**Hand-over after the visit: six-axis exhibition arm**

The buyer builds and fits out trade-fair stands. His client makes RV reducers, the two-stage cycloidal gearboxes of heavy robots. He wants a small six-axis robot arm that moves all day and lets visitors watch real RV gearing at work in the base and shoulder. He takes three a year, each for a different stand.

- **Reach:** the tool face gets at least 900 mm from the turning axis. Nothing passes the barrier at 1.2 m, or the sign 1.4 m above the plinth.
- **Movement:** the base swings at least 270° in all. Base, shoulder and elbow reach 80°/s, the three wrist axes 150°/s.
- **Tool:** 1 kg, on an ISO 9409-1-31.5-4-M5 face.
- **Visitors:** somebody will pull down on the tool face with 150 N. The arm should hold its pose, powered or not.
- **Play:** it does no work, so 8 mm of free play at the tool face is acceptable.
- **Mass:** two people lift it on to the plinth, so 50 kg at most.
- **Plinth (his):** 320 mm square top with a 150 mm cable opening. Six M10 bolts come from below on a 245 mm circle, with two 8 mm dowels on the same circle. His cabinet inside supplies 48 V for the drives and 24 V for brakes and lights.
- **Looks and safety:** the gearing on show is lit. No cable crosses a joint on the outside, no finger reaches the gearing, and no grease gets out.
- **Site:** indoors, 15 to 30 °C, eight hours a day. His fitters have hand tools and no measuring gear, and must be able to plug it in and set its zero.

We are a special-machinery builder with our own machining, fabrication and assembly. Our regular suppliers do castings, forgings, sheet metal, mouldings, printed parts, gears, grinding, heat treatment, plastics, electronics and painting.

# The design

**A hand pulls harder than the tool**

The tool weighs 10 N and the visitor pulls 150 N, so the visitor sizes the joints. The worst pose has the lower arm leaning 60° forward and the wrist level with the elbow. The tool face is then 415 × sin 60° + 466.4 + 82 = 908 mm ahead of the shoulder axis.

- Axis 2: 150 N × 0.908 m = 136 N·m. Weight and tool add about 67 N·m (estimate), which makes 203 N·m.
- Axis 3: 150 N × 0.548 m = 82 N·m, plus about 20 N·m of weight, makes 102 N·m.
- Axes 4 and 5: 150 N × 0.082 m = 12.3 N·m with the wrist bent across the pull. About 1.6 N·m of weight makes 14 N·m.

**The shoulder stands forward of the turning axis**

A shoulder straight over axis 1 would reach 908 mm, just enough, but its foot would cover the centre, where the cables must rise. I move it 112 mm forward, which gives 1,020 mm of reach.

Motor 1 could sit on the axis under the reducer, but it would also block the centre. It stands upright on the turret instead, 90 mm off the axis, and drives a hollow wheel and centre gear. A plastic sleeve of 23 mm bore runs through them for the cables.

**Real reducers with windows**

A bought RV reducer would save most of the gear work, but its closed casing hides the discs. A dummy beside a hidden drive would show gears that carry nothing. So I build the reducers, with the casings carrying the load and windows cut through them.

In each, three crankshafts move two opposed 29-lobed discs inside 30 pins. The casings are tempered 42CrMo4. The base has six windows and the shoulder three, all 18 mm high. Thin acrylic sleeves in silicone keep the clear grease in, and a wider clear band guards the base. The elbow reducer has the same build without windows.

Hardened lobes need a profile grinder. I mill the discs from steel sold at 450 HB and quench nothing afterwards. The lobes stand 0.03 mm off the pins on the flanks and 0.06 mm at tips and roots. That costs lost motion, which the brief allows. The needles need a harder track, so ground 100Cr6 races are pressed into the discs. Carriers are ductile iron, which grows with heat much as the steel discs do.

**Torque, axis by axis**

| Axis | Ratio | Rated / peak, N·m | Brake at the joint, N·m |
|---|---|---|---|
| 1 | 30 × 78/57 × 90/30 = 123 | 110 / 200 | 197 |
| 2 | 1 + 30 × 78/18 = 131 | 130 / 220 | 262 |
| 3 | 1 + 30 × 48/18 = 81 | 40 / 110 | 130 |
| 4 | 85/17 × 102/17 = 30 | 4.3 / 13 | 9.6 |
| 5 | 100 | 5.4 / 19 | 32 |
| 6 | 50 | 3.5 / 8 | none |

Weight alone takes about half the rated torque of axes 2 and 3. Axis 1 turns about 6 kg·m² when stretched out (estimate); reaching 90°/s in 0.3 s takes 31 N·m.

Motor 2 has a 2 N·m brake, for 2 × 131 = 262 N·m at the joint. With 1.6 N·m, as on motors 1 and 3, it would hold 210 N·m, only 7 N·m more than a load that is partly an estimate. The shoulder reducer bears the 262 N·m, half of it on each disc. If only two pins held a disc, at a lever of 29 × 1.5 = 43.5 mm, each would take 131 N·m / (2 × 0.0435 m) = 1.5 kN. That presses pin and lobe together with about 1,400 MPa, and steel of 450 HB starts to yield there at about 2,000 MPa.

At the base, pull and weight tilt the turret with about 240 N·m. The main bearings' centres are 46 mm apart, so each sees about 5 kN. Axis 6 has no brake, because a centred tool puts no torque on it.

**One arm, on the left**

A fork round the shoulder would be stiffer but would hide the reducer. A single lower arm leaves the front open for a cutaway with an acrylic window behind it. The forearm runs in the middle plane and the arm's face is 65 mm to the left, seen from the front, so loads also twist the arm. An open channel is weak in twist. I therefore close the milled arm with a milled aluminium cover, on nineteen M5 screws and two dowels. Above the hub its two side walls are 4 mm thick, about 45 mm high and 105 mm apart, so in bending they see 203 N·m / (4 × 45 × 105 mm³) = 11 MPa.

The shoulder stand is held to the deck by eight M6 screws. Tipping over its toe loads the rear ones with about 0.8 kN each.

**A wrist that carries its own motors**

Three concentric shafts from the elbow would make a slim forearm, but they need all three small motors at the elbow and bevel gears in the wrist. I pass one cable through the 14 mm bore of the roll tube instead. Of the three, only motor 4 then sits at the elbow, with two spur pairs. Motor 5 lies in the forearm and drives a strain wave unit by toothed belt. Motor 6 sits in the tilting barrel, straight behind its own unit.

**Stops and cables**

Cables twist through axis 1, coil in chambers at shoulder and elbow, and pass through the carriers. One goes on through the roll tube, and motor 6's cable winds round axis 5 inside the shell. They are loose cores in sleeves, because a jacketed cable bears less twist. Short tails show only beside the plugs of motors 1 to 4.

Twisting cables need hard stops, 3° past the ranges of axes 1 to 5. Axes 1 to 3 have lugs that meet polyurethane pads. Axis 4 turns 366° between stops, more than one fixed lug allows, so a loose ring is dragged round first. Axis 5 has a pin in a groove.

**Making three sets a year**

Moulds and casting patterns aren't worth making for three sets. Links and housings are milled or turned from 6061. Curved covers are PA12, sintered from powder. Clear sleeves are turned from cast acrylic tube, annealed and polished. Spur gears and pinions are hobbed in 16MnCr5 and case-hardened, except the centre wheel and the roll wheel, which are tempered 42CrMo4. Motors with encoders, bearings, needle cages, pins, strain wave units, belt, seals and sockets are bought.

**Building, fitting and opening it**

Each reducer is built on its carrier: bearing, casing, first disc, cranks, second disc, pins, second bearing, then the hold flange over a picked shim. The base reducer goes into the foot, followed by gear case, deck and shoulder. Lower arm, cowls, elbow, roll drive, forearm and wrist follow.

On site, six sockets in the foot differ in size or coding, so no plug fits the wrong one. A gauge pin through each of axes 1 to 3 sets zero, on axes 2 and 3 with the arm cover off. Axes 4 and 5 are set midway between their stops, and axis 6 by its dowel hole against a lug. The cowls come off with the arm in place, the left one after motor 1.

**Check against the brief**

- Reach of 900 mm: met, 1,020 mm, which also stays inside the barrier with a tool up to 180 mm long. How much of it the show may use depends on the stopping time, which must be measured.
- Height under 1.4 m: met. The elbow can't straighten fully, so the top is 275 + 873 + 82 = 1,230 mm, which leaves 170 mm for the tool.
- Swing of 270°: met, 300°.
- Speeds: met. The large axes run at 90, 90 and 120°/s, the wrist at 240, 180 and 360°/s, with motors at no more than 3,000 rpm.
- 1 kg on the ISO face: met, with four M5 threads on 31.5 mm. Weight and tool take 67 of 130 N·m on axis 2, and 1.6 of 4.3 on axis 4.
- 150 N pull: missed on axis 4. With the wrist bent sideways its brake slips at about 100 N, and its motor gives way at about 140 N. Its spur pairs need 60 to 1, for 0.32 × 60 = 19 N·m at the brake and still 300°/s at 3,000 rpm; the gearbox grows, and its teeth must be recalculated. The brakes of axes 2, 3 and 5 hold; that of axis 2 has 262 − 203 = 59 N·m in hand. The motors of axes 2 to 5 need more than rated torque, and 2 and 3 come within a tenth of their peaks on estimated weights, so they hold briefly at best and the brakes must take over. Whoever can pull the tool face can also be struck by it, as the base swings it at 1.6 m/s. I therefore send a light curtain for the barrier with each arm, wired into the stop circuit, to stop the arm and close the brakes first. The motors stop it, and a delayed safety relay then cuts their power and closes the brakes, which are made to hold and would wear if they had to stop the arm each time. Full reach ends only 180 mm short of it, so a safety-rated limit on the joints, set in the controller and not left to the show's program, keeps the arm as far back as the stopping time asks. I set it once that time is measured; if it leaves less than 900 mm, I must ask the buyer for a wider barrier. An off-centre pull can turn axis 6 with the power off. A brake would make motor 6 too long for its barrel, so I ask the buyer whether he accepts that.
- Play of 8 mm: to be tested. I estimate 9 and 13 arcmin at shoulder and elbow, or 4.5 mm together, and 8 arcmin at the base, or 2.4 mm sideways.
- Mass of 50 kg: met by estimate. The pieces add up to about 40 kg, over my own budget of 35 kg; to be weighed.
- Plinth: met, with a 280 mm foot and the given bolts, dowels and voltages.
- Gearing lit, no cable across a joint outside: met, by two light rings, two lamps and hollow joints.
- Fingers kept out: missed at the shoulder and the elbow. Between the cowl's rim and the arm's hub a slot of 8 to 9 mm lets a small finger in, and spur gears turn about 14 mm behind it. At the elbow a slot of about 9 mm between the clear ring and the arm's rounded end leads to a spur gear about 7 mm behind it. The hub and its pane must be widened to cover the rim, and the arm's end to cover the ring.
- Grease kept in, and eight hours a day at up to 30 °C: to be tested.
- Hand-tool fitting: to be tested with his fitters. Plugs and gauge pins need no measuring gear.

Three weak spots remain. The pin grooves are tempered, not hard, and are likely to wear first. The life of the twisting cables, and their slack at both ends of travel, must be tested. After a stop is hit under full torque, its pad, block and lug need inspection.

The model below still has 30 to 1 on axis 4 and the slots at shoulder and elbow, and all of these hold up its release. The arm doesn't run before visitors until the light curtain is in place and the limit on its joints is set.

design.py (build123d, millimetres) builds the pieces and their assembly, and ends with product, the parts list, where each made piece names the folder of its shop programs. Its other words: bodies: what moves as one, the first standing still; joins: how the copies of a body hold; joints: a tree, each at 0 in the pose drawn; loops: pins that close a linkage; couples: gears, screws, belts and cables; followers: pushed along until they touch; cables: drawn only; order: each copy with the way it comes from, and how far; show: about six seconds of the product at work; stands: false if it is held, hung or bolted down; mounted: what a wall, door or bench holds; pushed: stays until it is moved on; yearly: how many are made in a year; spec: the ratings, loads, sizes and flows of such a product; drives: what moves each axis; tools: tool points with their payload; tolerances: datums, sizes and fits that matter, by piece. Part 1 of 5:

FILE: design.py
"""Six-axis exhibition arm with three RV reducers, two of them see-through.

Side frames (shoulder, lower arm, elbow, forearm, wrist) have x forward, y up and z to the left along the joint's axis.
Roll and nose frames have z forward along the axis. A reducer's z runs from between its discs to its output.
"""

import cmath
import math
from collections import defaultdict
from functools import cache
from typing import NamedTuple

from build123d import *


# ---------------------------------------------------------------- standards and kinds of feature

PITCH = {3: 0.5, 4: 0.7, 5: 0.8, 6: 1.0, 8: 1.25, 10: 1.5}
CLEARANCE = {3: 3.4, 4: 4.5, 5: 5.5, 6: 6.6, 8: 9.0}
COUNTERBORE = {3: 6.5, 4: 8.0, 5: 10.0, 6: 11.0, 8: 15.0}
CAP_HEAD = {3: (5.5, 2.5), 4: (7.0, 3.0), 5: (8.5, 4.0), 6: (10.0, 5.0), 8: (13.0, 6.0)}  # ISO 4762: head and key
NUT = {4: (7.0, 3.2), 12: (15.0, 3.0), 17: (20.0, 3.0)}  # across flats, and height
TAPPING, TAPPING_PILOT, TAPPING_HEAD = 2.9, 2.3, (5.5, 2.4)
LEAD_IN = 0.5
SEAT_FIT, JOURNAL_FIT, MAIN_FIT = 0.01, 0.007, 0.03  # tight: N7 seats, k5 journals and main bearings
HOLD_FIT, HEXAGON_FIT = 0.02, 0.05  # loose: the g5 hub of a hold flange, on which a main bearing's ring slides to take its preload, and across a gear's hexagon
DOWEL_TRAVEL, DOWEL_PLAY = 1, 0.02  # a dowel that only clocks a piece enters a slot: along it, and across it
POST_DOWEL_POSITION, STOP_DOWEL_PLAY = 0.01, 0.1  # the jig-ground holes that take three dowels at once, and the room of a stop block on its two
HARD_DOWEL_FIT = 0.01  # tight: the m6 dowels of the stop blocks, each captive between two blind holes
CUP_FIT, WHEEL_FIT, SLIP_FIT = 0.015, 0.03, 0.01  # tight: N6 seats of drawn cups in iron, and the roll wheel; loose: G6 seats and g6 journals, on which a bearing's ring slides home
RUNNING_FIT, DRUM_FIT, CAGE_PLAY = 0.03, 0.16, 0.3  # loose: shafts and small pilots, the base casing in its drum, and along a needle cage
PILOT_FIT = 0.04  # the large pilots that centre a sun gear are cut to their measured mates
SHAFT_FIT, REAM_STOCK, END_PLAY, RUBBER_GRIP, LIP_GRIP = 0.02, 0.2, 0.1, 0.3, 0.8
SHELL_WALL, SHELL_GAP = 2.7, 0.3
GLUE_GAP = 0.1
RAMP_ANGLE = 20  # DIN 3760: the cone over which a lip seal goes on to its shaft
MOTOR_CABLE, WRIST_CABLE, SMALL_CABLE, LEAD, BUNDLE = 5.5, 5, 4, 2.5, 10.6  # the bundle is one of each
GRIP = {MOTOR_CABLE: 5, WRIST_CABLE: 4.5, SMALL_CABLE: 3.5, LEAD: 2, BUNDLE: 9.5}  # the bore of the clip or bush that squeezes each
CLIP_WIDTH, CLIP_WALL, CLIP_REACH = 8, 1.2, 5
BUSH_WALL, BUSH_LENGTH = 1.1, 6.4
LOW_KEY, LOW_KEY_SEAT, LOW_KEYWAY = (5, 3, 14), 1.9, 1.2  # DIN 6885-3, the low form, for hollow shafts: its depth in the shaft and in the hub
BOARD, BOARD_CORNER, BOARD_HOLE = 1.6, 2, 3.2
FLIP = Rot(180, 0, 0)
UP = (Align.CENTER, Align.CENTER, Align.MIN)
DOWN = (Align.CENTER, Align.CENTER, Align.MAX)


def polar(radius, angle, centre=(0, 0)):
    return centre[0] + radius * math.cos(math.radians(angle)), centre[1] + radius * math.sin(math.radians(angle))


def pattern(radius, count, start=0.0, centre=(0, 0)):
    return [polar(radius, start + 360 * k / count, centre) for k in range(count)]


def swung(points, angle, centre=(0, 0)):
    """Points turned about the origin, then moved to centre."""
    return [polar(math.hypot(x, y), math.degrees(math.atan2(y, x)) + angle, centre) for x, y in points]


def both_sides(*points):
    return [(x, side * y) for x, y in points for side in (1, -1)]


def corners(x, y, centre=(0, 0)):
    return [(centre[0] + i * x, centre[1] + j * y) for i in (1, -1) for j in (1, -1)]


def beside(cable):
    """From a clipped cable to its clip's screw."""
    return GRIP[cable] / 2 + CLIP_REACH


def above(cable):
    """From a clip's seat to its cable."""
    return GRIP[cable] / 2 + CLIP_WALL


class Holes(NamedTuple):
    """A line of a hole table: drill, tap, ream, bore, slot (for one dowel), or screw (a clearance hole, counterbored by sink)."""

    kind: str
    size: float
    at: list
    z: float  # the face that they open in
    depth: float
    way: int = 1  # 1: they open toward +z
    through: bool = False
    sink: float = 0
    frame: Location = Location()
    aim: tuple = (0, 0)  # a slot points at the pilot or dowel that centres the piece

    def places(self, down=0.0):
        return [self.frame * Pos(x, y, self.z - self.way * down) * (Location() if self.way > 0 else FLIP) for x, y in self.at]

    def seats(self):
        return self.places(self.sink)

    def backs(self):
        """Seats for screws that come through from the other face."""
        return [place * FLIP for place in self.places(self.depth)]

    def steps(self):
        """Diameter and depth of each step, from the face down."""
        if self.kind == "screw":
            return [(COUNTERBORE[self.size], self.sink)] * (self.sink > 0) + [(CLEARANCE[self.size], self.depth)]
        if self.kind == "tap" and not self.through:
            return [(self.size, self.depth), (self.size - PITCH[self.size], self.depth + 2 * PITCH[self.size])]
        if self.kind == "ream" and not self.through:
            return [(self.size, self.depth), (self.size - REAM_STOCK, self.depth + 1)]
        return [(self.size, self.depth)]


class Pockets(NamedTuple):
    """Lightening pockets in a ring, between radial ribs and round bosses."""

    z: float  # the face that they open in
    floor: float
    inner: float
    outer: float
    corner: float
    rib: float = 0
    ribs: list = []  # their angles
    bosses: list = []  # radius, and places


class Turned(NamedTuple):
    """A stepped round blank from z = start: each step is (diameter, z of its end). Outer corners are chamfered."""

    start: float
    outside: list
    inside: list = []
    edge: float = LEAD_IN
    ramp: tuple = (None, 0)  # z and depth of the outside corner that a lip seal passes

    @property
    def end(self):
        return self.outside[-1][1]

    def section(self):
        """Half of the section as (radius, z), anticlockwise."""
        def line(steps):
            return [(d / 2, z) for (d, to), since in zip(steps, [self.start] + [s[1] for s in steps]) for z in (since, to)]

        outside = [complex(*p) for p in line(self.outside)]
        ring = outside + [complex(*p) for p in line(self.inside or [(0, self.end)])[::-1]]
        points = []
        for before, here, after in zip(ring[-1:] + ring, ring, ring[1:] + ring[:1]):
            a, b = here - before, after - here
            size = min(self.edge, math.floor(4.5 * min(abs(a), abs(b))) / 10)
            convex = (a.conjugate() * b).imag > 0 and here.real > 0 and size > 0.15
            ramped = here in outside and here.imag == self.ramp[0]
            back, on = (self.ramp[1] / (math.tan(math.radians(RAMP_ANGLE)) if leg.imag else 1) if ramped else size for leg in (a, b))
            points += [here - back * a / abs(a), here + on * b / abs(b)] if convex else [here]
        return [(p.real, p.imag) for p in points]


class Teeth(NamedTuple):
    """Involute teeth of 20 degrees, one of them on +x."""

    module: float
    count: int
    start: float
    end: float
    play: float = 0.08  # of its mesh, as a share of the module

    @property
    def tip(self):
        return self.module * (self.count + 2)

    @property
    def backlash(self):
        return self.play * self.module


class Bearing(NamedTuple):
    name: str
    bore: float
    outside: float
    width: float

    @property
    def shoulder(self):
        """The inner ring's outside."""
        return self.bore + 0.32 * (self.outside - self.bore)

    def track(self, gap=0.0):
        raceway = self.outside - (self.shoulder - self.bore)
        return [(self.shoulder + gap, self.width / 4 - gap / 2), (raceway + gap, 3 * self.width / 4 + gap / 2), (self.shoulder + gap, self.width)]


def centres(a, b):
    return a.module * (a.count + b.count) / 2


def meshing(driver, angle, direction, driven):
    """The turn at which a gear, lying in that direction from a driver turned by angle, meshes with it."""
    return direction + 180 - (180 - driver.count * (direction - angle)) / driven.count


# ---------------------------------------------------------------- axes and pose

SHOULDER_FORWARD, SHOULDER_HEIGHT = 112, 275
ARM_LENGTH, ROLL_OFFSET, FOREARM_LENGTH, FLANGE_REACH = 415, 36, 465, 82
LEAN, RISE, ROLL, BEND = 32, 27.5, 4, 84  # lower arm back, forearm up, forearm rolled, wrist down
BASE_RANGE, SHOULDER_RANGE, ELBOW_RANGE, ROLL_RANGE, BEND_RANGE, FLANGE_RANGE = (-150, 150), (-60, 60), (-60, 70), (-180, 180), (-110, 110), (-360, 360)
OVERTRAVEL = 3

WORLD = Location()
SHOULDER = Plane((0, -SHOULDER_FORWARD, SHOULDER_HEIGHT), x_dir=(0, -1, 0), z_dir=(-1, 0, 0)).location
ARM = SHOULDER * Rot(0, 0, LEAN)
ELBOW = ARM * Pos(0, ARM_LENGTH) * Rot(0, 0, RISE - LEAN)
FORWARD = Rot(0, 90, 0)
ROLL_IN_ELBOW = Pos(0, ROLL_OFFSET) * FORWARD
ROLL_CASE = ELBOW * ROLL_IN_ELBOW
ROLL_TUBE = ROLL_CASE * Rot(0, 0, -ROLL)
FOREARM = ROLL_TUBE * Pos(0, 0, FOREARM_LENGTH) * FORWARD.inverse()
WRIST = FOREARM * Rot(0, 0, -BEND)
NOSE = WRIST * FORWARD

# ---------------------------------------------------------------- servo motors and strain wave units


class Motor(NamedTuple):
    """The flange's face is z = 0, the shaft points to +z, and its key or flat and the plug to +x."""

    square: float
    length: float
    cap: float
    cap_square: float
    flange: float
    pilot: float
    circle: float
    screw: int
    shaft: float
    shaft_length: float
    flat: float  # where a set screw bears, from the axis
    plug: tuple
    plug_z: float
    keyed: bool = False
    seams: tuple = ()  # grooves where flange, stator and brake meet: how far back each begins, and its width

    def bolts(self, centre=(0, 0)):
        return pattern(self.circle / 2, 4, 45, centre)

    @property
    def plug_x(self):
        return self.square / 2 + self.plug[0] / 2


BASE_MOTOR = Motor(80, 136, 24, 68, 8, 70, 90, 5, 14, 30, 7, (13, 18, 22), -70, True, ((8, 1.5), (78, 1.5)))  # 80 mm servo flange
SHOULDER_MOTOR = BASE_MOTOR._replace(length=98, cap=26, cap_square=62, plug_z=-55, seams=((8, 1.5), (42, 1.5)))
ELBOW_MOTOR = BASE_MOTOR._replace(length=80, cap=18, plug_z=-45, seams=((8, 4), (38, 5)))
FLANGE_MOTOR = Motor(40, 54, 18, 38, 5, 30, 46, 4, 8, 25, 3.5, (7, 12, 12), -36)  # 40 mm servo flange
WRIST_MOTOR = FLANGE_MOTOR._replace(length=79, plug_z=-62)  # with a brake, for axes 4 and 5
PILOT_HEIGHT, SEAM_DEPTH = 2.5, 1.2
KEY, KEY_LENGTH, KEY_AT, KEY_SEAT, KEYWAY_TOP, KEYWAY_RELIEF = 5, 20, 17, 4, 9.3, 6  # DIN 6885 for a 14 shaft

BEND_RATIO, FLANGE_RATIO = 100, 50  # flat strain wave units of axes 5 and 6, from their input face
WAVE_FLANGE, WAVE_BODY, WAVE_OUTPUT, WAVE_GENERATOR, WAVE_HUB = (55, 7), (42.5, 22), (31, 25), (24, 13), (16, 9)
WAVE_BOLTS, BEND_BOLTS, TOOL_BOLTS = pattern(24.5, 6), pattern(12.5, 6), pattern(6.5, 4)
WAVE_THREAD, UNIT_GAP = 7, 0.1

# ---------------------------------------------------------------- RV reducers

PINS = 30
LOBES = PINS - 1
LOBE_PHASE = -90 / LOBES  # a quarter of a lobe, so that the second disc is the first turned over
LOBE_PLAY, LOBE_RELIEF = 0.03, 0.03  # the flanks stand off the pins by the first, and tips and roots, which carry no torque, by both
NEEDLE_PLAY = 0.015  # on journals and on eccentrics; pins and needles are picked from 0.002 grades, to take up what play a set doesn't need
RACE_FIT, RACE_CLOSURE = 0.025, 0.02  # a race is tight in its disc, and its bore closes by so much, to its cage, as it is pressed in
DISC_PLAY, CRANK_PLAY, THRUST_WASHER, CUP_SUNK = 0.1, 0.05, 1, 0.3
SHIM = 0.5  # nominal: its thickness is picked to preload the main bearings
CRANK_ANGLES, POST_ANGLES = (0, 120, 240), (60, 180, 300)
GEAR_ROOM, HOLD_LIP, TIMING_HOLE = 1.5, 2.5, 2.5
WINDOW_HEIGHT, WINDOW_CUTTER, GLAZING_LAP, GLAZING_WALL = 18, 50, 4, 1.5
GREASE_PLUG, GAUGE_PIN = (4, 6), 4
PLATE_SKIN, PLATE_RIM, PLATE_WALL, HOLE_WALL, HOLD_RECESS, POST_BORE = 4, 5, 4, 2.5, 6.5, 14  # what the pockets leave of the iron carriers and hold flanges


class Crank(NamedTuple):
    """It runs in two needle cups between hard thrust washers. Its gear has a multiple of six teeth, and so is in time on any flat."""

    name: str
    throw: float
    width: float  # of an eccentric
    eccentric: float
    cage: float
    race: float
    washer: float
    bearing: Bearing
    gear: Teeth
    hexagon: float
    clip: tuple  # DIN 6799: groove, outside, thickness
    pad_top: float

    @property
    def face(self):
        """The carrier's inner faces."""
        return self.width + THRUST_WASHER + CRANK_PLAY

    @property
    def seat_floor(self):
        return self.face + CUP_SUNK + self.bearing.width

    @property
    def plate_top(self):
        return self.gear.start - 1


LARGE_CRANK = Crank("Large", 1.5, 10, 18, 22, 25, 26, Bearing("HK1214", 12, 18, 14), Teeth(0.7, 78, 36, 42), 10, (7, 14, 0.9), 46)
SMALL_CRANK = Crank("Small", 1.0, 8, 12, 16, 18, 21, Bearing("HK0810", 8, 12, 10), Teeth(0.8, 48, 25, 30), 6.5, (5, 11, 0.7), 35)
INPUT_SEAL, SLEEVE_SEAL = Bearing("18x30x7", 18, 30, 7), Bearing("26x37x7", 26, 37, 7)  # DIN 3760
TRACK_RAMP, SLEEVE_RAMP = 1.2, 0.8  # the depth of their cones, which begin well inside the free lips


class Reducer(NamedTuple):
    name: str
    crank: Crank
    sun: int
    pin_circle: float
    pin: float
    land: float  # half the length of the pin grooves
    main: Bearing
    casing: float
    tail: float  # of the casing, behind the rear main bearing
    windows: tuple  # count, and half the sweep of each
    post: tuple  # radius, width, half the sweep, and half the angle from its screw to its dowel
    post_screw: tuple
    cable_holes: tuple  # count, and diameter
    seal: Bearing
    port: float  # radius of the two grease ports, one to fill and one to vent
    bore: float
    disc_bore: float
    flange: float
    pad: tuple  # inner radius, radius of the screws, their half angle, their size

    @property
    def crank_radius(self):
        return self.crank.gear.module * (self.sun + self.crank.gear.count) / 2

    @property
    def spur_ratio(self):
        return self.crank.gear.count / self.sun

    @property
    def top(self):
        return self.land + self.main.width

    @property
    def bottom(self):
        return -self.top - self.tail

    @property
    def land_bore(self):
        return self.pin_circle + 0.6

    @property
    def window_path(self):
        return self.pin_circle / 2 - 0.5 + WINDOW_CUTTER / 2

    def cranks(self):
        return [polar(self.crank_radius, a) for a in CRANK_ANGLES]

    def pins(self):
        return pattern(self.pin_circle / 2, PINS, LOBE_PHASE)

    def on_posts(self, side):
        return [polar(self.post[0], a + side * self.post[3]) for a in POST_ANGLES]

    def cable_ways(self):
        return self.on_posts(0)[:self.cable_holes[0]]

    def ports(self):
        return [polar(self.port, a) for a in POST_ANGLES[:2]]

    def timing_hole(self):
        return (self.disc_bore / 2 + self.crank_radius - self.crank.race / 2) / 2, 0

    def glazing(self):
        """A clear sleeve that shuts the windows, so that the grease stays in."""
        half, bore = WINDOW_HEIGHT / 2 + GLAZING_LAP, self.casing + GLUE_GAP
        return Turned(-half, [(self.casing + 2 * GLAZING_WALL, half)], [(bore, half)], 0.3)

    def pad_bolts(self):
        return [polar(self.pad[1], a + side * self.pad[2]) for a in POST_ANGLES for side in (-1, 1)]

    def pad_dowel(self):
        return [polar(self.pad[1] + 1, POST_ANGLES[1])]


BASE_RV = Reducer("Base", LARGE_CRANK, 57, 155, 8, 14, Bearing("71826", 130, 165, 18), 172, 10, (6, 14), (49, 20, 22, 22), (8, 30), (0, 0), SLEEVE_SEAL, 25, 42, 56, 141, (42, 59, 18, 5))
SHOULDER_RV = Reducer("Shoulder", LARGE_CRANK, 18, 120, 6, 14, Bearing("71821", 105, 130, 13), 150, 3, (3, 32), (40, 17, 20, 20), (6, 25), (2, 11), INPUT_SEAL, 24, 26, 22, 118, (30, 52, 11, 5))
ELBOW_RV = Reducer("Elbow", SMALL_CRANK, 18, 90, 4, 11, Bearing("71815", 75, 95, 10), 111, 3, (0, 0), (28.5, 13, 18, 21), (4, 20), (3, 8), INPUT_SEAL, 18.5, 26, 21, 84, (21, 36, 15, 4))
PAD_DOWEL, PILOT_DEPTH = (4, 10), 1.5
BASE_TURN, SHOULDER_TURN, SHOULDER_CASING_TURN, ELBOW_TURN = 10, 17, 5, 90
ELBOW_CASING_TURN, HUB_TURN = ELBOW_TURN + LEAN - RISE - 96, SHOULDER_TURN - LEAN


class Stop(NamedTuple):
    """Past each end of its range, a flat lug of the carrier meets a polyurethane pad on a block of the casing. They bear the drive's peak, and a hit at full speed."""

    inner: float
    outer: float
    low: float
    high: float
    angle: float  # of the lug on the carrier
    lug: float  # half its sweep
    block: float  # half its sweep, with the pad
    travel: tuple  # of the carrier against the casing
    pad: float
    fixing: tuple = ()  # of a block: radius, screw and its length, dowel, and the dowels' half angle
    grip: float = 0  # of a block: its thickness under the screw's head

    def blocks(self):
        reach = OVERTRAVEL + self.lug + self.block
        return self.angle + self.travel[0] - reach, self.angle + self.travel[1] + reach

    def screws(self, angles=(0,)):
        return [polar(self.fixing[0], a) for a in angles]

    def dowels(self, angles=(0,)):
        return [polar(self.fixing[0], a + side * self.fixing[4]) for a in angles for side in (-1, 1)]

    @property
    def slotted(self):
        """A block that is too narrow for a counterbore has a slot across it for the screw's head."""
        return self.outer - self.inner < COUNTERBORE[self.fixing[1]] + 2

    @property
    def pad_size(self):
        return self.outer - self.inner - 0.5, self.pad, self.high - self.low

    def pads(self):
        ends = [(angle + side * self.block, side) for angle, side in zip(self.blocks(), (1, -1))]
        return [(Rot(0, 0, angle) * Pos((self.inner + self.outer) / 2, -side * self.pad / 2, self.low)) for angle, side in ends]


SHOULDER_ZERO, ELBOW_ZERO = HUB_TURN - SHOULDER_CASING_TURN, ELBOW_TURN - ELBOW_CASING_TURN  # of each carrier against its casing
BASE_STOP = Stop(46, 69.5, -52, -43, CRANK_ANGLES[1], 10, 17, BASE_RANGE, 4)
SHOULDER_STOP = Stop(62.5, 76.5, 32.5, 44, 66, 6, 14, tuple(SHOULDER_ZERO + end for end in SHOULDER_RANGE), 4, (70, 5, 16, 5, 7), 6)
ELBOW_STOP = Stop(47.5, 55, 25.5, 33, 67, 7.5, 22.5, tuple(ELBOW_ZERO - end for end in ELBOW_RANGE[::-1]), 8, (51.3, 3, 16, 4, 7.5), 9)
STOPS, STOP_ROOT, STOP_DOWEL = {"Base": BASE_STOP, "Shoulder": SHOULDER_STOP, "Elbow": ELBOW_STOP}, 3.2, 12
# Each of axes 1 to 3 is at zero when a gauge pin goes through both links. The places are in the carriers' frames
BASE_GAUGE, SHOULDER_GAUGE, ELBOW_GAUGE = [polar(61, POST_ANGLES[2])], [polar(70, 115)], [polar(51.5, 213)]
GUARD_D, GUARD_BORE, GUARD_FLANGE, GUARD_PLAY = 32, 26, 4, 0.3


def guard(motor, face, hold_flange):
    """A tube that keeps the coiled harness off an input gear's hub. It lies between the motor's pilot and the hold flange."""
    start, end = face + PILOT_HEIGHT + GUARD_PLAY, hold_flange - GUARD_PLAY
    return Turned(start, [(motor.pilot - GUARD_PLAY, start + GUARD_FLANGE), (GUARD_D, end)], [(GUARD_BORE, end)])


# ---------------------------------------------------------------- base

FOOT_D, FOOT_H, DRUM_D, DRUM_H = 280, 20, 190, 69
BAND_BORE, BAND_TOP = 184, 130.3
BAND_PLAY, BAND_RELIEF = 0.4, (186, 4)  # on its pilot, and the room in its top in which the upper light ring turns
BASE_Z = 100
BASE = Pos(0, 0, BASE_Z) * Rot(0, 0, BASE_TURN)
BASE_SEAT = BASE_Z + BASE_RV.bottom
BASE_FLANGE_D, BAND_PILOT = 186, 2
WEB_BORE, WEB_UNDER, WEB_TOP = 146, 47, 57
BASE_BOLTS = pattern(88, 6, 30)
RING_BOARD, RING_LEDS, RING_LEAD_R, RING_LEAD_ANGLE = (173, 183), 12, 88.5, 135
BRACKET_SHEET, BRACKET_Z, BRACKET_HALF, BRACKET_TIP, BRACKET_WIDTH = 2, 20, 46, 82, 74
SOCKET_R, SOCKET_PLAY, SOCKET_BODY, SOCKET_KEYS = 27, 0.3, (2, 14, 12), (2, 1.2)  # the body's shoulder, height and nose; the widths of main key and coding key
BRACKET_BOLTS, EARTH_STUD = corners(75, 22), (0, 0)


class Socket(NamedTuple):
    """No plug goes into another's socket: they differ in size, or in the angle from the main key to the coding key."""

    name: str
    thread: int
    coding: int
    poles: str = "3 poles 20 A and 12 poles 3.6 A"


SOCKETS = [Socket("Shoulder", 17, 120), Socket("Base", 17, 80), Socket("Light", 12, 180, "4 poles 4 A"), Socket("Roll", 17, 220), Socket("Wrist", 17, 260, "17 poles 3.6 A"), Socket("Elbow", 17, 160)]
SOCKET_PLACES = list(zip(SOCKETS, pattern(SOCKET_R, len(SOCKETS))))

FOOT = Turned(0, [(FOOT_D, FOOT_H), (DRUM_D, DRUM_H)], [(DRUM_D - 6, WEB_UNDER), (2 * BASE_STOP.inner, WEB_TOP), (BASE_RV.main.outside, BASE_SEAT), (BASE_FLANGE_D, DRUM_H)], 0.8)
FOOT_HOLES = {
    "anchors": Holes("tap", 10, pattern(122.5, 6), 0, 14, -1),  # bolted from inside the plinth
    "dowels": Holes("ream", 8, pattern(122.5, 2, 30), 0, 10, -1),
    "casing": Holes("screw", 4, BASE_BOLTS, BASE_SEAT, BASE_SEAT - WEB_UNDER, 1, True),
    "lead": Holes("drill", 4.5, [polar(RING_LEAD_R, RING_LEAD_ANGLE)], BASE_SEAT, BASE_SEAT - WEB_UNDER, 1, True),
    "bracket": Holes("tap", 4, BRACKET_BOLTS, WEB_TOP, WEB_TOP - WEB_UNDER, 1, True),
    "gauge": Holes("ream", GAUGE_PIN, BASE_GAUGE, WEB_TOP, WEB_TOP - WEB_UNDER, 1, True),
}
FOOT_POCKETS = Pockets(0, FOOT_H - 3, DRUM_D / 2 + 2, FOOT_D / 2 - 3.5, 6.5, 8, range(0, 360, 30), [(11, FOOT_HOLES["anchors"].at), (8, FOOT_HOLES["dowels"].at)])
# The turned acrylic pieces are annealed at 80 C, polished clear inside and out, and set in neutral silicone, which doesn't craze them
BAND = Turned(DRUM_H, [(DRUM_D, BAND_TOP)], [(BAND_BORE, BAND_TOP - BAND_RELIEF[1]), (BAND_RELIEF[0], BAND_TOP)])

# ---------------------------------------------------------------- axis 1 gearing and turret

CASE_R, CASE_BOTTOM, CASE_TOP, CASE_WALL, CASE_EDGE = 96, 131, 174, 5, 2
CASE_SEAT = BASE_Z + LARGE_CRANK.pad_top
CASE_FLOOR, CASE_SKIRT_BORE, CASE_BOSS = CASE_SEAT + 9, 173, 7
RING_SEAT, LOBE_FLOOR = (RING_BOARD[1] + 0.3, 1), CASE_BOTTOM + 4  # the recess that centres the upper light ring, and the floor of the well under motor 1
LOBE, LOBE_R = [(102, 26), (102, 102), (22, 102)], 12
PANE_ANGLE, PANE_WIDTH, PANE_SILL, PANE_FROM, PANE_AT, PANE_SHEET = 252, 50, 134, 72, 87.5, 5
DECK_TOP, COWL_BOTTOM, COWL_TOP = 186, 175, 203
DECK_FRONT, DECK_CORNER, DECK_CORNER_R = -125, (66, -95), 30
CENTRE_BEARING = Bearing("6807", 35, 47, 7)
CENTRE_BORE, SLEEVE_D, SLEEVE_BORE, SLEEVE_FOOT = 28, SLEEVE_SEAL.bore, 23, 72
SLEEVE_FLANGE, SLEEVE_TOP, SLEEVE_BOLTS = 42, DECK_TOP + 2, pattern(17.5, 2, 45)
CENTRE_TEETH = Teeth(LARGE_CRANK.gear.module, BASE_RV.sun, 136, 143.5)
WHEEL_TEETH = Teeth(1.5, 90, 157.5, 165.5)
WHEEL_HUB, WHEEL_TOP, WHEEL_SCREW_Z, WHEEL_SCREW_TURN, WHEEL_FLAT = 48, 173, 169.3, 90, 17
CENTRE_KEY = Pos((CENTRE_BEARING.bore - RUNNING_FIT) / 2 - LOW_KEY_SEAT, 0, 164)  # it carries the wheel's torque; the set screw only takes up the play
BASE_PINION = Teeth(1.5, 30, 37, 46)
BASE_MOTOR_ANGLE = 45
BASE_MOTOR_AT = polar(centres(WHEEL_TEETH, BASE_PINION), BASE_MOTOR_ANGLE)
DECK_BOLTS = [polar(87.5, a) for a in (120, 170, 215, 303, 340)] + [(98, 11), (11, 98)]
DECK_DOWELS = [polar(87.5, a) for a in (192, 322)]
TURRET_LEAD, DECK_CLIP = polar(RING_LEAD_R, RING_LEAD_ANGLE + BASE_TURN), 50

CENTRE_GEAR = Turned(CASE_SEAT - 18, [(35 + JOURNAL_FIT, CASE_SEAT - 11), (38, CENTRE_TEETH.start), (CENTRE_TEETH.tip, CENTRE_TEETH.end), (38, CASE_SEAT), (35 + JOURNAL_FIT, CASE_SEAT + 7), (35 - RUNNING_FIT, WHEEL_TOP)], [(CENTRE_BORE, WHEEL_TOP)])
WHEEL = Turned(CASE_SEAT + 7, [(38.5, CASE_SEAT + 8), (41, WHEEL_TEETH.start), (WHEEL_TEETH.tip, WHEEL_TEETH.end), (WHEEL_HUB, WHEEL_TOP)], [(35, WHEEL_TOP)])
RADIAL = Rot(0, 90, 0)  # holes toward the axis from +x: at = (-z, y)
WHEEL_SCREW = Holes("tap", 4, [(-WHEEL_SCREW_Z, 0)], WHEEL_HUB / 2, 7.5, 1, True, frame=Rot(0, 0, WHEEL_SCREW_TURN) * RADIAL)
WHEEL_WINDOWS = Pockets(WHEEL_TEETH.end, WHEEL_TEETH.start, 26, 61, 6.5, 6, range(0, 360, 60))
SLEEVE = Turned(SLEEVE_FOOT, [(SLEEVE_D, CASE_TOP), (SLEEVE_D + 0.9, DECK_TOP), (SLEEVE_FLANGE, SLEEVE_TOP)], [(SLEEVE_BORE, SLEEVE_TOP)], 0.4, (SLEEVE_FOOT, SLEEVE_RAMP))
SLEEVE_HOLES = Holes("drill", CLEARANCE[3], SLEEVE_BOLTS, SLEEVE_TOP, SLEEVE_TOP - DECK_TOP, 1, True)
CASE_HOLES = {
    "pilot": Holes("bore", BASE_RV.flange, [(0, 0)], CASE_SEAT - PILOT_DEPTH, PILOT_DEPTH, -1),
    "bearing": Holes("bore", CENTRE_BEARING.outside - SEAT_FIT, [(0, 0)], CASE_SEAT, CENTRE_BEARING.width + END_PLAY, -1),
    "dowel slot": Holes("slot", PAD_DOWEL[0], swung(BASE_RV.pad_dowel(), BASE_TURN), CASE_SEAT, 5.5, -1),
    "centre": Holes("bore", 42, [(0, 0)], CASE_FLOOR, 2, 1, True),
    "pads": Holes("screw", 5, swung(BASE_RV.pad_bolts(), BASE_TURN), CASE_FLOOR, CASE_FLOOR - CASE_SEAT, 1, True, 4),
    "deck": Holes("tap", 5, DECK_BOLTS, CASE_TOP, 12),
    "deck dowels": Holes("ream", 5, DECK_DOWELS, CASE_TOP, 6.5),
    "lead": Holes("drill", 5, [TURRET_LEAD], CASE_TOP, CASE_TOP - CASE_BOTTOM, 1, True),
    "ring": Holes("bore", RING_SEAT[0], [(0, 0)], CASE_BOTTOM, RING_SEAT[1], -1),
}
CASE_POCKETS = Pockets(CASE_FLOOR, CASE_SEAT + 3, 28, 62, 6.5, 6, [BASE_TURN + a + side * BASE_RV.pad[2] for a in POST_ANGLES for side in (-1, 1)],
                       [(9, CASE_HOLES["pads"].at), (6, CASE_HOLES["dowel slot"].at)])

# ---------------------------------------------------------------- shoulder (side frame)

ARM_FACE = 65
SHOULDER_Z = ARM_FACE + PILOT_DEPTH - LARGE_CRANK.pad_top
RING_R, RING_BORE, BARREL_END, COWL_SPLIT = 82, 152, 63, 22
RIM_X, RIM_SLANT = 70, (1, -0.1, 0.27)
FLARE_FOOT, CUTAWAY, CUTAWAY_BLEND = (24, 196), (-25, 95), 8
BLEND_END = CUTAWAY[0] + 2.5  # on the front cowl the blend ends square at this angle, short of a feather edge
WINDOW_SHEET, WINDOW_ARC, WINDOW_Z = 2, (-35, 97), (-21.5, 62)
STAND_FACE, STAND_BACK, STAND_FLOOR = SHOULDER_Z + SHOULDER_RV.bottom, -32, -28
STAND_TOE, STAND_HEEL, STAND_SOLE, STAND_MIDDLE = 6, -SHOULDER_RV.casing / 2, DECK_TOP - SHOULDER_HEIGHT, (STAND_FACE + STAND_BACK) / 2
CRADLE_Z, CRADLE_TOP, CRADLE_R, CRADLE_INSET = (-60, 16), -52, RING_BORE / 2 + SHELL_WALL + SHELL_GAP, 8  # the foot spreads to both sides, under the reducer and the motor
CHAMBER_R, STAND_SPIGOT, STAND_BORE = 62, 2.5, 76
PLATE_BACK, PLATE_HEIGHT, PLATE_SPIGOT = -40, 82, 2
SHOULDER_BOLTS = [polar(70, a + side * 6) for a in POST_ANGLES for side in (-1, 1)]
ROOT_BOLTS = [polar(70, a) for a in (242, 262, 282)]  # from the motor's side, they tie the casing to the stand over its foot
SHOULDER_GUARD = guard(SHOULDER_MOTOR, PLATE_BACK, SHOULDER_Z - SHOULDER_RV.top - HOLD_LIP)
HARNESS_Y, HARNESS_CLIP_X = -44, -23  # the harness comes in by a hole in the closed rim, and is held on the chamber's floor
BYPASS_Y, COWL_NOTCH = -28, ((-84, -42, -57), (-58, -14, -30))  # the cable of motor 2 is held on the stand's back, and goes round it
PLATE_BOLTS = corners(*polar(68, 27))
STAND_ROWS = -CRADLE_Z[0] - CRADLE_INSET, -CRADLE_Z[1] + CRADLE_INSET
TOE_BOLTS, HEEL_BOLTS = ([(x, y) for x in STAND_ROWS for y in along] for along in ((-108, -93), (-59, -45)))
STAND_DOWELS, STAND_DOWEL = [(-STAND_MIDDLE, y) for y in (-108, -45)], (6, 16)
COWL_BOLTS, COWL_TOP_BOLTS = [(-26, -107), (-50, -107), (76, -100), (84, -74)], [(-68, 36), (-15, 82)]
COWL_BOSS = 11.5
COWL_LEAD, COWL_SLOT, COWL_SEAM = (2.5, COWL_TOP + above(MOTOR_CABLE)), 12, -96  # the slot for the cable of motor 1, and the seam under the hub
COWL_CLIP = [(COWL_LEAD[0] - beside(MOTOR_CABLE), 38)]

STAND_HOLES = {
    "pilot": Holes("bore", STAND_BORE, [(0, 0)], STAND_BACK, STAND_FLOOR - STAND_BACK, -1, True),
    "casing": Holes("tap", 5, swung(SHOULDER_BOLTS, SHOULDER_CASING_TURN), STAND_FACE, 15),
    "plate": Holes("tap", 5, PLATE_BOLTS, STAND_BACK, 11, -1),
    "reliefs": Holes("drill", 6, SHOULDER_MOTOR.bolts(), STAND_BACK, STAND_FLOOR - STAND_BACK, -1, True),
    "root": Holes("screw", 5, ROOT_BOLTS, STAND_BACK, STAND_FACE - STAND_BACK, -1, True, 5),
    "clip": Holes("tap", 3, [(HARNESS_CLIP_X, HARNESS_Y + beside(BUNDLE))], STAND_FLOOR, STAND_FLOOR - STAND_BACK, 1, True),
    "toe": Holes("tap", 6, TOE_BOLTS, DECK_TOP, 13.5, -1, True, frame=SHOULDER.inverse()),
    "heel": Holes("tap", 6, HEEL_BOLTS, DECK_TOP, 13.5, -1, frame=SHOULDER.inverse()),
    "dowel": Holes("ream", STAND_DOWEL[0], STAND_DOWELS[:1], DECK_TOP, STAND_DOWEL[1] / 2 + 0.5, -1, frame=SHOULDER.inverse()),
    "dowel slot": Holes("slot", STAND_DOWEL[0], STAND_DOWELS[1:], DECK_TOP, STAND_DOWEL[1] / 2 + 0.5, -1, frame=SHOULDER.inverse(), aim=STAND_DOWELS[0]),
    "access": Holes("drill", COUNTERBORE[5], DECK_BOLTS[3:4], DECK_TOP, 24, -1, True, frame=SHOULDER.inverse()),
    "harness": Holes("drill", 13, [(-STAND_MIDDLE, HARNESS_Y)], STAND_HEEL, 40, -1, True, frame=FORWARD),
    "back clip": Holes("tap", 3, [(-STAND_MIDDLE, BYPASS_Y + beside(MOTOR_CABLE))], STAND_HEEL, 5, -1, frame=FORWARD),
}
PLATE_HOLES = {
    "pilot": Holes("bore", SHOULDER_MOTOR.pilot, [(0, 0)], PLATE_BACK, STAND_BACK - PLATE_BACK + PLATE_SPIGOT, -1, True),
    "motor": Holes("tap", 5, SHOULDER_MOTOR.bolts(), PLATE_BACK, STAND_BACK - PLATE_BACK, -1, True),
    "stand": Holes("screw", 5, PLATE_BOLTS, PLATE_BACK, STAND_BACK - PLATE_BACK, -1, True, 5),
}
COWL_TOP_HOLE = Holes("screw", 4, COWL_TOP_BOLTS, COWL_TOP, COWL_TOP - DECK_TOP, 1, True, 11)
DECK = DECK_TOP - CASE_TOP
DECK_HOLES = {
    "pilot": Holes("bore", BASE_MOTOR.pilot, [BASE_MOTOR_AT], COWL_TOP, COWL_TOP - CASE_TOP, 1, True),
    "sleeve": Holes("bore", SLEEVE_D + 1, [(0, 0)], DECK_TOP, DECK, 1, True),
    "motor": Holes("tap", 5, BASE_MOTOR.bolts(BASE_MOTOR_AT), COWL_TOP, 14),
    "case": Holes("screw", 5, DECK_BOLTS, DECK_TOP, DECK, 1, True, 5.5),
    "lead": Holes("drill", 4.5, [TURRET_LEAD], DECK_TOP, DECK, 1, True),
    "clip": Holes("tap", 3, swung([(DECK_CLIP, beside(LEAD))], RING_LEAD_ANGLE + BASE_TURN), DECK_TOP, 5),
    "cowl clip": Holes("tap", 3, COWL_CLIP, DECK_TOP, 8),
    "cowl top": Holes("tap", 4, COWL_TOP_BOLTS, DECK_TOP, DECK, 1, True),
    "sleeve screws": Holes("tap", 3, SLEEVE_BOLTS, DECK_TOP, 7.5),
    "stand dowels": Holes("ream", STAND_DOWEL[0], STAND_DOWELS, DECK_TOP, STAND_DOWEL[1] / 2 + 0.5),
    "case dowel": Holes("ream", 5, DECK_DOWELS[:1], CASE_TOP, 6.5, -1),
    "dowel slot": Holes("slot", 5, DECK_DOWELS[1:], CASE_TOP, 6.5, -1, aim=DECK_DOWELS[0]),
    "stand": Holes("screw", 6, TOE_BOLTS + HEEL_BOLTS, CASE_TOP, DECK, -1, True, 6),
    "cowl": Holes("screw", 3, COWL_BOLTS, CASE_TOP, DECK, -1, True, 3),
}
DECK_POCKET, DECK_SKIN, DECK_BOSS = (24, 79, 132, 56), 4, 5.5  # from below, behind the stand: its radii, its angle and half its sweep

# ---------------------------------------------------------------- lower arm (side frame, y along the arm)

HUB_R, ARM_HALF, ARM_END_R, ARM_BLEND, ARM_EDGE = 72, 56, 48, 30, 5
ARM_SEAT, ARM_FLOOR, ARM_BACK, ARM_WALL = ARM_FACE + PILOT_DEPTH, 73, 87, 4
COVER_HIGH, COVER_LOW, COVER_EDGE = 116, 97, 8  # the cover is metal, and closes the arm to a box
COVER_SLOPE = (COVER_HIGH - COVER_LOW) / (HUB_R + ARM_LENGTH + ARM_END_R)
COVER_SKIN, COVER_STEPS, POCKET_R = 3, (5, 80, 133, 186, 239, 292, 345, 401, ARM_LENGTH + ARM_END_R), 4.5  # its pocket is milled in steps
HUB_CUT, HUB_CUT_R, HUB_NOTCH, HUB_NOTCH_FLOOR = 40, 10, (-7, -30, 58), 94
HUB_PANE_LAP, HORN_R = 2.5, 0.5  # the second rounds the cover's upright edges, where the cut and the notch run out
ARM_TOP = (0, ARM_LENGTH)
COVER_INSET, COVER_FIRST, COVER_PITCH, COVER_BOSS, COVER_SEAT = 7.5, 80, 53, 7, ARM_BACK + 4


def on_arm_rim(side, pitches):
    y = COVER_FIRST + pitches * COVER_PITCH
    return side * (ARM_HALF - (ARM_HALF - ARM_END_R) * y / ARM_LENGTH - COVER_INSET), y


COVER_BOLTS = ([polar(HUB_R - COVER_INSET, a) for a in (148, 188, 228, 268)] + [on_arm_rim(side, k) for k in range(6) for side in (-1, 1)]
               + [polar(ARM_END_R - COVER_INSET, a, ARM_TOP) for a in (-20, 90, 200)])
COVER_DOWELS = [on_arm_rim(1, 0.5), on_arm_rim(-1, 4.5)]
SPOT_BOARD, SPOT_SLOT, SPOT_BOLTS, SPOT_LEDS, SPOT_LEAD, SPOT_SOCKET = (42, 12), (24, 8), [(-16.5, 0), (16.5, 0)], 3, 9.6, 6
SPOTS = [(polar(69, 72), -18), ((0, ARM_LENGTH - 49), 0)]
ARM_CLIPS, SPOT_CLIP = [(beside(BUNDLE), y) for y in (95, 255)], ((-12, 40), 50)  # the second: where and which way the lamps' lead is held
ARM_PANELS, ARM_PANEL_WIDTH, ARM_PANEL_FLOOR = [(104, 246), (264, 352)], 70, ARM_FACE + 4  # between its clips the floor is thinner

COVER_HOLES = {
    "screws": Holes("screw", 5, COVER_BOLTS, COVER_HIGH, COVER_HIGH - ARM_BACK, 1, True, COVER_HIGH - COVER_SEAT),
    "dowel": Holes("ream", 5, COVER_DOWELS[:1], ARM_BACK, 6.5, -1),
    "dowel slot": Holes("slot", 5, COVER_DOWELS[1:], ARM_BACK, 6.5, -1, aim=COVER_DOWELS[0]),
}
ARM_HOLES = {
    "shoulder pilot": Holes("bore", SHOULDER_RV.flange, [(0, 0)], ARM_FACE, PILOT_DEPTH, -1),
    "elbow pilot": Holes("bore", ELBOW_RV.flange, [ARM_TOP], ARM_FACE, PILOT_DEPTH, -1),
    "shoulder dowel slot": Holes("slot", PAD_DOWEL[0], swung(SHOULDER_RV.pad_dowel(), HUB_TURN), ARM_SEAT, ARM_FLOOR - ARM_SEAT, -1, True),
    "elbow dowel slot": Holes("slot", PAD_DOWEL[0], swung(ELBOW_RV.pad_dowel(), ELBOW_TURN, ARM_TOP), ARM_SEAT, ARM_FLOOR - ARM_SEAT, -1, True, aim=ARM_TOP),
    "gauges": Holes("ream", GAUGE_PIN, swung(SHOULDER_GAUGE, HUB_TURN) + swung(ELBOW_GAUGE, ELBOW_TURN, ARM_TOP), ARM_FACE, ARM_FLOOR - ARM_FACE, -1, True),
    "grease": Holes("drill", 5, swung(SHOULDER_RV.ports(), HUB_TURN) + swung(ELBOW_RV.ports(), ELBOW_TURN, ARM_TOP), ARM_FLOOR, ARM_FLOOR - ARM_SEAT, 1, True),
    "shoulder pads": Holes("screw", 5, swung(SHOULDER_RV.pad_bolts(), HUB_TURN), ARM_FLOOR, ARM_FLOOR - ARM_SEAT, 1, True),
    "elbow pads": Holes("screw", 4, swung(ELBOW_RV.pad_bolts(), ELBOW_TURN, ARM_TOP), ARM_FLOOR, ARM_FLOOR - ARM_SEAT, 1, True),
    "shoulder cables": Holes("drill", 13, swung(SHOULDER_RV.cable_ways(), HUB_TURN), ARM_FLOOR, ARM_FLOOR - ARM_SEAT, 1, True),
    "elbow cables": Holes("drill", 10, swung(ELBOW_RV.cable_ways(), ELBOW_TURN, ARM_TOP), ARM_FLOOR, ARM_FLOOR - ARM_SEAT, 1, True),
    "boards": Holes("tap", 3, [p for at, turn in SPOTS for p in swung(SPOT_BOLTS, turn, at)], ARM_FLOOR, ARM_FLOOR - ARM_FACE, 1, True),
    "clips": Holes("tap", 3, ARM_CLIPS, ARM_FLOOR, 5),
    "lead clip": Holes("tap", 3, swung([(0, -beside(LEAD))], SPOT_CLIP[1], SPOT_CLIP[0]), ARM_FLOOR, ARM_FLOOR - ARM_SEAT, 1, True),
    "cover": Holes("tap", 5, COVER_BOLTS, ARM_BACK, 13),
    "cover dowels": Holes("ream", 5, COVER_DOWELS, ARM_BACK, 6.5),
}

# ---------------------------------------------------------------- elbow (side frame) and roll drive (roll frame)

ELBOW_Z = ARM_SEAT - SMALL_CRANK.pad_top
HOUSING_R, HOUSING_LEFT, HOUSING_RIGHT, HOUSING_CORNER = 60, 42, -48, 3
HOUSING_SEAT, HOUSING_FLOOR, HOUSING_WALL = ELBOW_Z + ELBOW_RV.bottom, -34, 6.5
ELBOW_BOLTS = pattern(51.5, 6, 30)
ELBOW_RING = Turned(HOUSING_LEFT, [(2 * HOUSING_R, ARM_FACE - 0.7)], [(ELBOW_RV.casing + GLUE_GAP, ARM_FACE - 0.7)])
ELBOW_GUARD = guard(ELBOW_MOTOR, HOUSING_RIGHT, ELBOW_Z - ELBOW_RV.top - HOLD_LIP)
ROLL_LEAD = (-9, -22)  # x and z of the hole in the housing's top

ROLL_PINION = Teeth(0.5, 17, 38.5, 44.5)
ROLL_PLAY = 0.04  # the roll wheel is hobbed last, to its hardened pinion and the measured centres, and no quench follows
COUNTER_WHEEL, COUNTER_PINION, ROLL_TEETH = Teeth(0.5, 85, 70, 75), Teeth(0.6, 17, 76.5, 84.5, ROLL_PLAY), Teeth(0.6, 102, 77, 84, ROLL_PLAY)
COUNTER_ANGLE, ROLL_MOTOR_ANGLE = 141, 77
COUNTER_AT = polar(centres(COUNTER_PINION, ROLL_TEETH), COUNTER_ANGLE)
ROLL_MOTOR_AT = polar(centres(ROLL_PINION, COUNTER_WHEEL), ROLL_MOTOR_ANGLE, COUNTER_AT)
ROLL_PAD, GEARBOX_BACK, GEARBOX_FLOOR, GEARBOX_FRONT, LID_FRONT, GEARBOX_WALL = 31, HOUSING_R, 68, 86, 94, 4
COUNTER_BEARING, ROLL_REAR_BEARING, ROLL_FRONT_BEARING = Bearing("685", 5, 11, 5), Bearing("6804", 20, 32, 7), Bearing("6005", 25, 47, 12)
COUNTER_HEXAGON, ROLL_SEAT, ROLL_HUB, ROLL_HUB_END, CIRCLIP = 6, 22, 31, 97, (19, 24, 0.8)  # the ring's groove, outside and thickness
GEARBOX_BOLTS, GEARBOX_DOWELS = [polar(26, a) for a in (40, -30, -85, 192)], [polar(26, a) for a in (5, -57)]
LID_BOLTS = [polar(40.5, a) for a in (30, -50, -135)] + [(ROLL_MOTOR_AT[0], ROLL_MOTOR_AT[1] + 15.5)]
LID_DOWELS, LID_BOSS = [polar(39.5, -90), (ROLL_MOTOR_AT[0] - 15, ROLL_MOTOR_AT[1] + 9)], 5.5
NECK, NECK_D, BARREL_FRONT, TUBE_BORE, TUBE_FRONT, TUBE_PILOT = 176, 70, 164, 14, 200, (24, 3)
BARREL_BOLTS, CAP_BOLTS, TUBE_BOLTS, TUBE_DOWEL = pattern(29.5, 4, 5), pattern(27.2, 4, 45), pattern(19, 4, 45), [(0, 19)]
CONE_BOLTS = [(ROLL_MOTOR_AT[0] + 12, ROLL_MOTOR_AT[1] + 11), (COUNTER_AT[0] - 17, COUNTER_AT[1] + 2)]
CONE_BACK, CONE_PLATE, CONE_LOBE_FRONT = 43, (10, 70, -72, 40, 10), LID_FRONT + 8  # the plate: x from and to, y from and to, thickness
CONE_ROWS = [(CONE_BACK, -46, 70, -82, 43, 2.2, 3.4), (78, -44, 60, -68, 42, 2.2, 2.9), (124, -40, 47.5, -51.5, 39, 2.1, 2.4), (NECK, -NECK_D / 2, NECK_D / 2, -NECK_D / 2, NECK_D / 2, 2, 2)]

CONE_HOLES = Holes("screw", 3, CONE_BOLTS, CONE_LOBE_FRONT + 20, CONE_LOBE_FRONT + 20 - LID_FRONT, 1, True, 24)

HOUSING_HOLES = {
    "seat": Holes("bore", ELBOW_RV.casing, [(0, 0)], HOUSING_LEFT, HOUSING_LEFT - HOUSING_SEAT),
    "casing": Holes("tap", 4, swung(ELBOW_BOLTS, ELBOW_CASING_TURN), HOUSING_SEAT, 12),
    "pilot": Holes("bore", ELBOW_MOTOR.pilot, [(0, 0)], HOUSING_RIGHT, HOUSING_FLOOR - HOUSING_RIGHT, -1, True),
    "motor": Holes("tap", 5, ELBOW_MOTOR.bolts(), HOUSING_RIGHT, 9.5, -1),
    "lead": Holes("drill", 8, [(-ELBOW_MOTOR.plug_x, 0)], HOUSING_RIGHT, HOUSING_FLOOR - HOUSING_RIGHT, -1, True),
    "gearbox": Holes("tap", 4, GEARBOX_BOLTS, GEARBOX_BACK, 9.5, frame=ROLL_IN_ELBOW),
    "dowels": Holes("ream", 4, GEARBOX_DOWELS, GEARBOX_BACK, 5.5, frame=ROLL_IN_ELBOW),
    "wrist cable": Holes("drill", 12, [(1, 0)], GEARBOX_BACK, 46, 1, True, frame=ROLL_IN_ELBOW),
    "roll cable": Holes("drill", 7, [(ROLL_LEAD[0], -ROLL_LEAD[1])], HOUSING_R, 17, 1, True, frame=Rot(-90, 0, 0)),
}
# The harness coils here, between the bosses of the casing's screws and of the gearbox's lowest
HOUSING_CHAMBER = Pockets(HOUSING_SEAT, HOUSING_FLOOR, 0, HOUSING_R - HOUSING_WALL, 10.5, bosses=[(6, HOUSING_HOLES["casing"].at), (7, [(HOUSING_R - HOUSING_WALL, ROLL_OFFSET + GEARBOX_BOLTS[2][1])])])
GEARBOX_HOLES = {
    "bearing": Holes("bore", ROLL_REAR_BEARING.outside - SEAT_FIT, [(0, 0)], GEARBOX_FLOOR, ROLL_REAR_BEARING.width),
    "bearing lip": Holes("drill", ROLL_REAR_BEARING.outside - 3, [(0, 0)], GEARBOX_FLOOR, GEARBOX_FLOOR - GEARBOX_BACK, 1, True),
    "counter bearing": Holes("bore", COUNTER_BEARING.outside + SLIP_FIT, [COUNTER_AT], GEARBOX_FLOOR, COUNTER_BEARING.width),
    "counter relief": Holes("drill", 8.5, [COUNTER_AT], GEARBOX_FLOOR - COUNTER_BEARING.width, 1),
    "housing": Holes("screw", 4, GEARBOX_BOLTS, GEARBOX_FLOOR, GEARBOX_FLOOR - GEARBOX_BACK, 1, True),
    "lid": Holes("tap", 4, LID_BOLTS, GEARBOX_FRONT, 10),
    "lid dowels": Holes("ream", 4, LID_DOWELS, GEARBOX_FRONT, 5.5),
    "dowel": Holes("ream", 4, GEARBOX_DOWELS[:1], GEARBOX_BACK, 5, -1),
    "dowel slot": Holes("slot", 4, GEARBOX_DOWELS[1:], GEARBOX_BACK, 5, -1, aim=GEARBOX_DOWELS[0]),
    "pilot": Holes("bore", WRIST_MOTOR.pilot, [ROLL_MOTOR_AT], ROLL_PAD, 3, -1),
    "pinion": Holes("drill", 16, [ROLL_MOTOR_AT], ROLL_PAD + 3, GEARBOX_FLOOR - ROLL_PAD - 3, -1, True),
    "motor": Holes("tap", WRIST_MOTOR.screw, WRIST_MOTOR.bolts(ROLL_MOTOR_AT), ROLL_PAD, 8.5, -1),
}
LID = LID_FRONT - GEARBOX_FRONT
LID_HOLES = {
    "pilot": Holes("bore", 40, [(0, 0)], GEARBOX_FRONT, LID, -1, True),
    "bearing": Holes("bore", COUNTER_BEARING.outside - SEAT_FIT, [COUNTER_AT], GEARBOX_FRONT, COUNTER_BEARING.width + END_PLAY, -1),
    "relief": Holes("drill", 8.5, [COUNTER_AT], GEARBOX_FRONT + COUNTER_BEARING.width + END_PLAY, 1, -1),
    "dowel": Holes("ream", 4, LID_DOWELS[:1], GEARBOX_FRONT, 5, -1),
    "dowel slot": Holes("slot", 4, LID_DOWELS[1:], GEARBOX_FRONT, 5, -1, aim=LID_DOWELS[0]),
    "gearbox": Holes("screw", 4, LID_BOLTS, LID_FRONT, LID, 1, True, 4.2),
    "barrel": Holes("screw", 4, BARREL_BOLTS, GEARBOX_FRONT, LID, -1, True, 4.2),
    "cone": Holes("tap", 3, CONE_BOLTS, LID_FRONT, LID, 1, True),
}
ROLL_BARREL = Turned(LID_FRONT - 4, [(40 - RUNNING_FIT, LID_FRONT), (68, LID_FRONT + 6), (44, BARREL_FRONT - 16), (62, BARREL_FRONT)], [(35, BARREL_FRONT - 13), (42, BARREL_FRONT - 12), (ROLL_FRONT_BEARING.outside - SEAT_FIT, BARREL_FRONT)])
ROLL_BARREL_HOLES = {
    "lid": Holes("tap", 4, BARREL_BOLTS, LID_FRONT, 6, -1, True),
    "cap": Holes("tap", 3, CAP_BOLTS, BARREL_FRONT, 7),
}
CAP_SHEET, CAP_D, CAP_BORE, TUBE_NECK, TUBE_FLANGE = 3, 62, 41, 31, TUBE_FRONT - 9
# The stop of axis 4: a notch in the tube's flange drags a loose ring round by its rib, until that meets the lug of the bearing cap
CAP_LUG, CAP_LUG_ANGLE, CAP_LUG_R, CAP_LUG_TOP = 10, 90, 24, 11.5  # half its sweep, and where it stands
DRAG_RIB, DRAG_SLEEVE, DRAG_PLAY, NOTCH_FLOOR, NOTCH_R = 8, 41, 0.3, 18, 2.1
DRAG_SLACK = ROLL_RANGE[1] + OVERTRAVEL - (180 - CAP_LUG - DRAG_RIB)
DRAG_RING = Turned(BARREL_FRONT + CAP_SHEET + DRAG_PLAY, [(DRAG_SLEEVE + 4, BARREL_FRONT + CAP_SHEET + 3.7), (CAP_D - 1, TUBE_FRONT - 1.5)], [(TUBE_NECK + 0.1, TUBE_FRONT - 1.5)], 0.3)
TUBE = Turned(GEARBOX_BACK + 1, [(20 - RUNNING_FIT, ROLL_TEETH.start), (ROLL_SEAT + WHEEL_FIT, ROLL_HUB_END + 0.5), (24.9, BARREL_FRONT - 12), (25 + JOURNAL_FIT, BARREL_FRONT), (TUBE_NECK, TUBE_FLANGE), (48, TUBE_FRONT), (TUBE_PILOT[0] - RUNNING_FIT, TUBE_FRONT + TUBE_PILOT[1])], [(TUBE_BORE, TUBE_FRONT + TUBE_PILOT[1])])
TUBE_HOLES = {
    "block": Holes("tap", 5, TUBE_BOLTS, TUBE_FRONT, TUBE_FRONT - TUBE_FLANGE, 1, True),
    "dowel": Holes("ream", 4, TUBE_DOWEL, TUBE_FRONT, 5.5),
}
ROLL_WHEEL = Turned(ROLL_TEETH.start, [(ROLL_TEETH.tip, ROLL_TEETH.end), (ROLL_HUB, ROLL_HUB_END)], [(ROLL_SEAT, ROLL_HUB_END)], 0.4)
ROLL_KEY = Pos(ROLL_SEAT / 2 - LOW_KEY_SEAT, 0, 86)  # the press fit carries the torque without play, and the key backs it
ROLL_SPACER = Turned(ROLL_HUB_END, [(30, BARREL_FRONT - 12)], [(25.1, BARREL_FRONT - 12)])
COUNTERSHAFT = Turned(GEARBOX_FLOOR - 5, [(5 + JOURNAL_FIT, GEARBOX_FLOOR), (6.5, COUNTER_WHEEL.start - 1), (7, COUNTER_WHEEL.end), (8.4, COUNTER_PINION.start), (COUNTER_PINION.tip, COUNTER_PINION.end), (6.5, GEARBOX_FRONT), (5 - SLIP_FIT, GEARBOX_FRONT + 5)], edge=0.3)


class MotorGear(NamedTuple):
    """A pinion on a hub, in the motor's frame. A key or the shaft's flat drives it, and a set screw keeps it on."""

    motor: Motor
    teeth: Teeth
    hub: float
    hub_end: float
    shank: float
    screw: int
    track: tuple = ()  # diameter and end of the ground track on which the reducer's seals run

    @property
    def blank(self):
        track = [self.track] if self.track else []
        neck = [(self.shank, self.teeth.start)] if self.teeth.start > self.hub_end else []
        return Turned(PILOT_HEIGHT + 1, [(self.hub, self.hub_end), *track, *neck, (self.teeth.tip, self.teeth.end)], edge=0.4, ramp=(self.track and self.track[1], TRACK_RAMP))

    @property
    def screw_turn(self):
        return Rot(0, 0, 90 * self.motor.keyed)

    @property
    def keyway_end(self):
        return self.motor.shaft_length - 1.5

    @property
    def holes(self):
        bore = Holes("ream", self.motor.shaft, [(0, 0)], self.blank.start, self.motor.shaft_length - PILOT_HEIGHT - 0.5, -1)
        table = {"bore": bore, "set screw": Holes("tap", self.screw, [(-self.motor.shaft_length / 2, 0)], self.hub / 2, self.hub / 2 - self.motor.flat + 1, 1, True, frame=self.screw_turn * RADIAL)}
        if self.motor.keyed:  # the keyway runs out into this hole
            table["relief"] = Holes("drill", KEYWAY_RELIEF, [(-self.keyway_end, 0)], self.hub / 2, self.hub / 2 - KEY_SEAT, 1, True, frame=RADIAL)
        return table


def input_gear(motor, rv, distance, shank):
    crank = rv.crank
    teeth = Teeth(crank.gear.module, rv.sun, distance + crank.gear.start - 0.5, distance + crank.gear.end + 1)
    return MotorGear(motor, teeth, 24, 39, shank, 5, (rv.seal.bore, round(distance + crank.face + rv.seal.width)))


BASE_GEAR = MotorGear(BASE_MOTOR, BASE_PINION, 24, BASE_PINION.start, 24, 5)
SHOULDER_GEAR = input_gear(SHOULDER_MOTOR, SHOULDER_RV, SHOULDER_Z - PLATE_BACK, 10.5)
ELBOW_GEAR = input_gear(ELBOW_MOTOR, ELBOW_RV, ELBOW_Z - HOUSING_RIGHT, 12)
ROLL_GEAR = MotorGear(WRIST_MOTOR, ROLL_PINION, 14, 30, 7, 3)

# ---------------------------------------------------------------- forearm (side frame about the wrist centre)

FORE_HALF, FORE_R, FORE_EDGE, FORE_TAPER = 67, 36, 10, -228
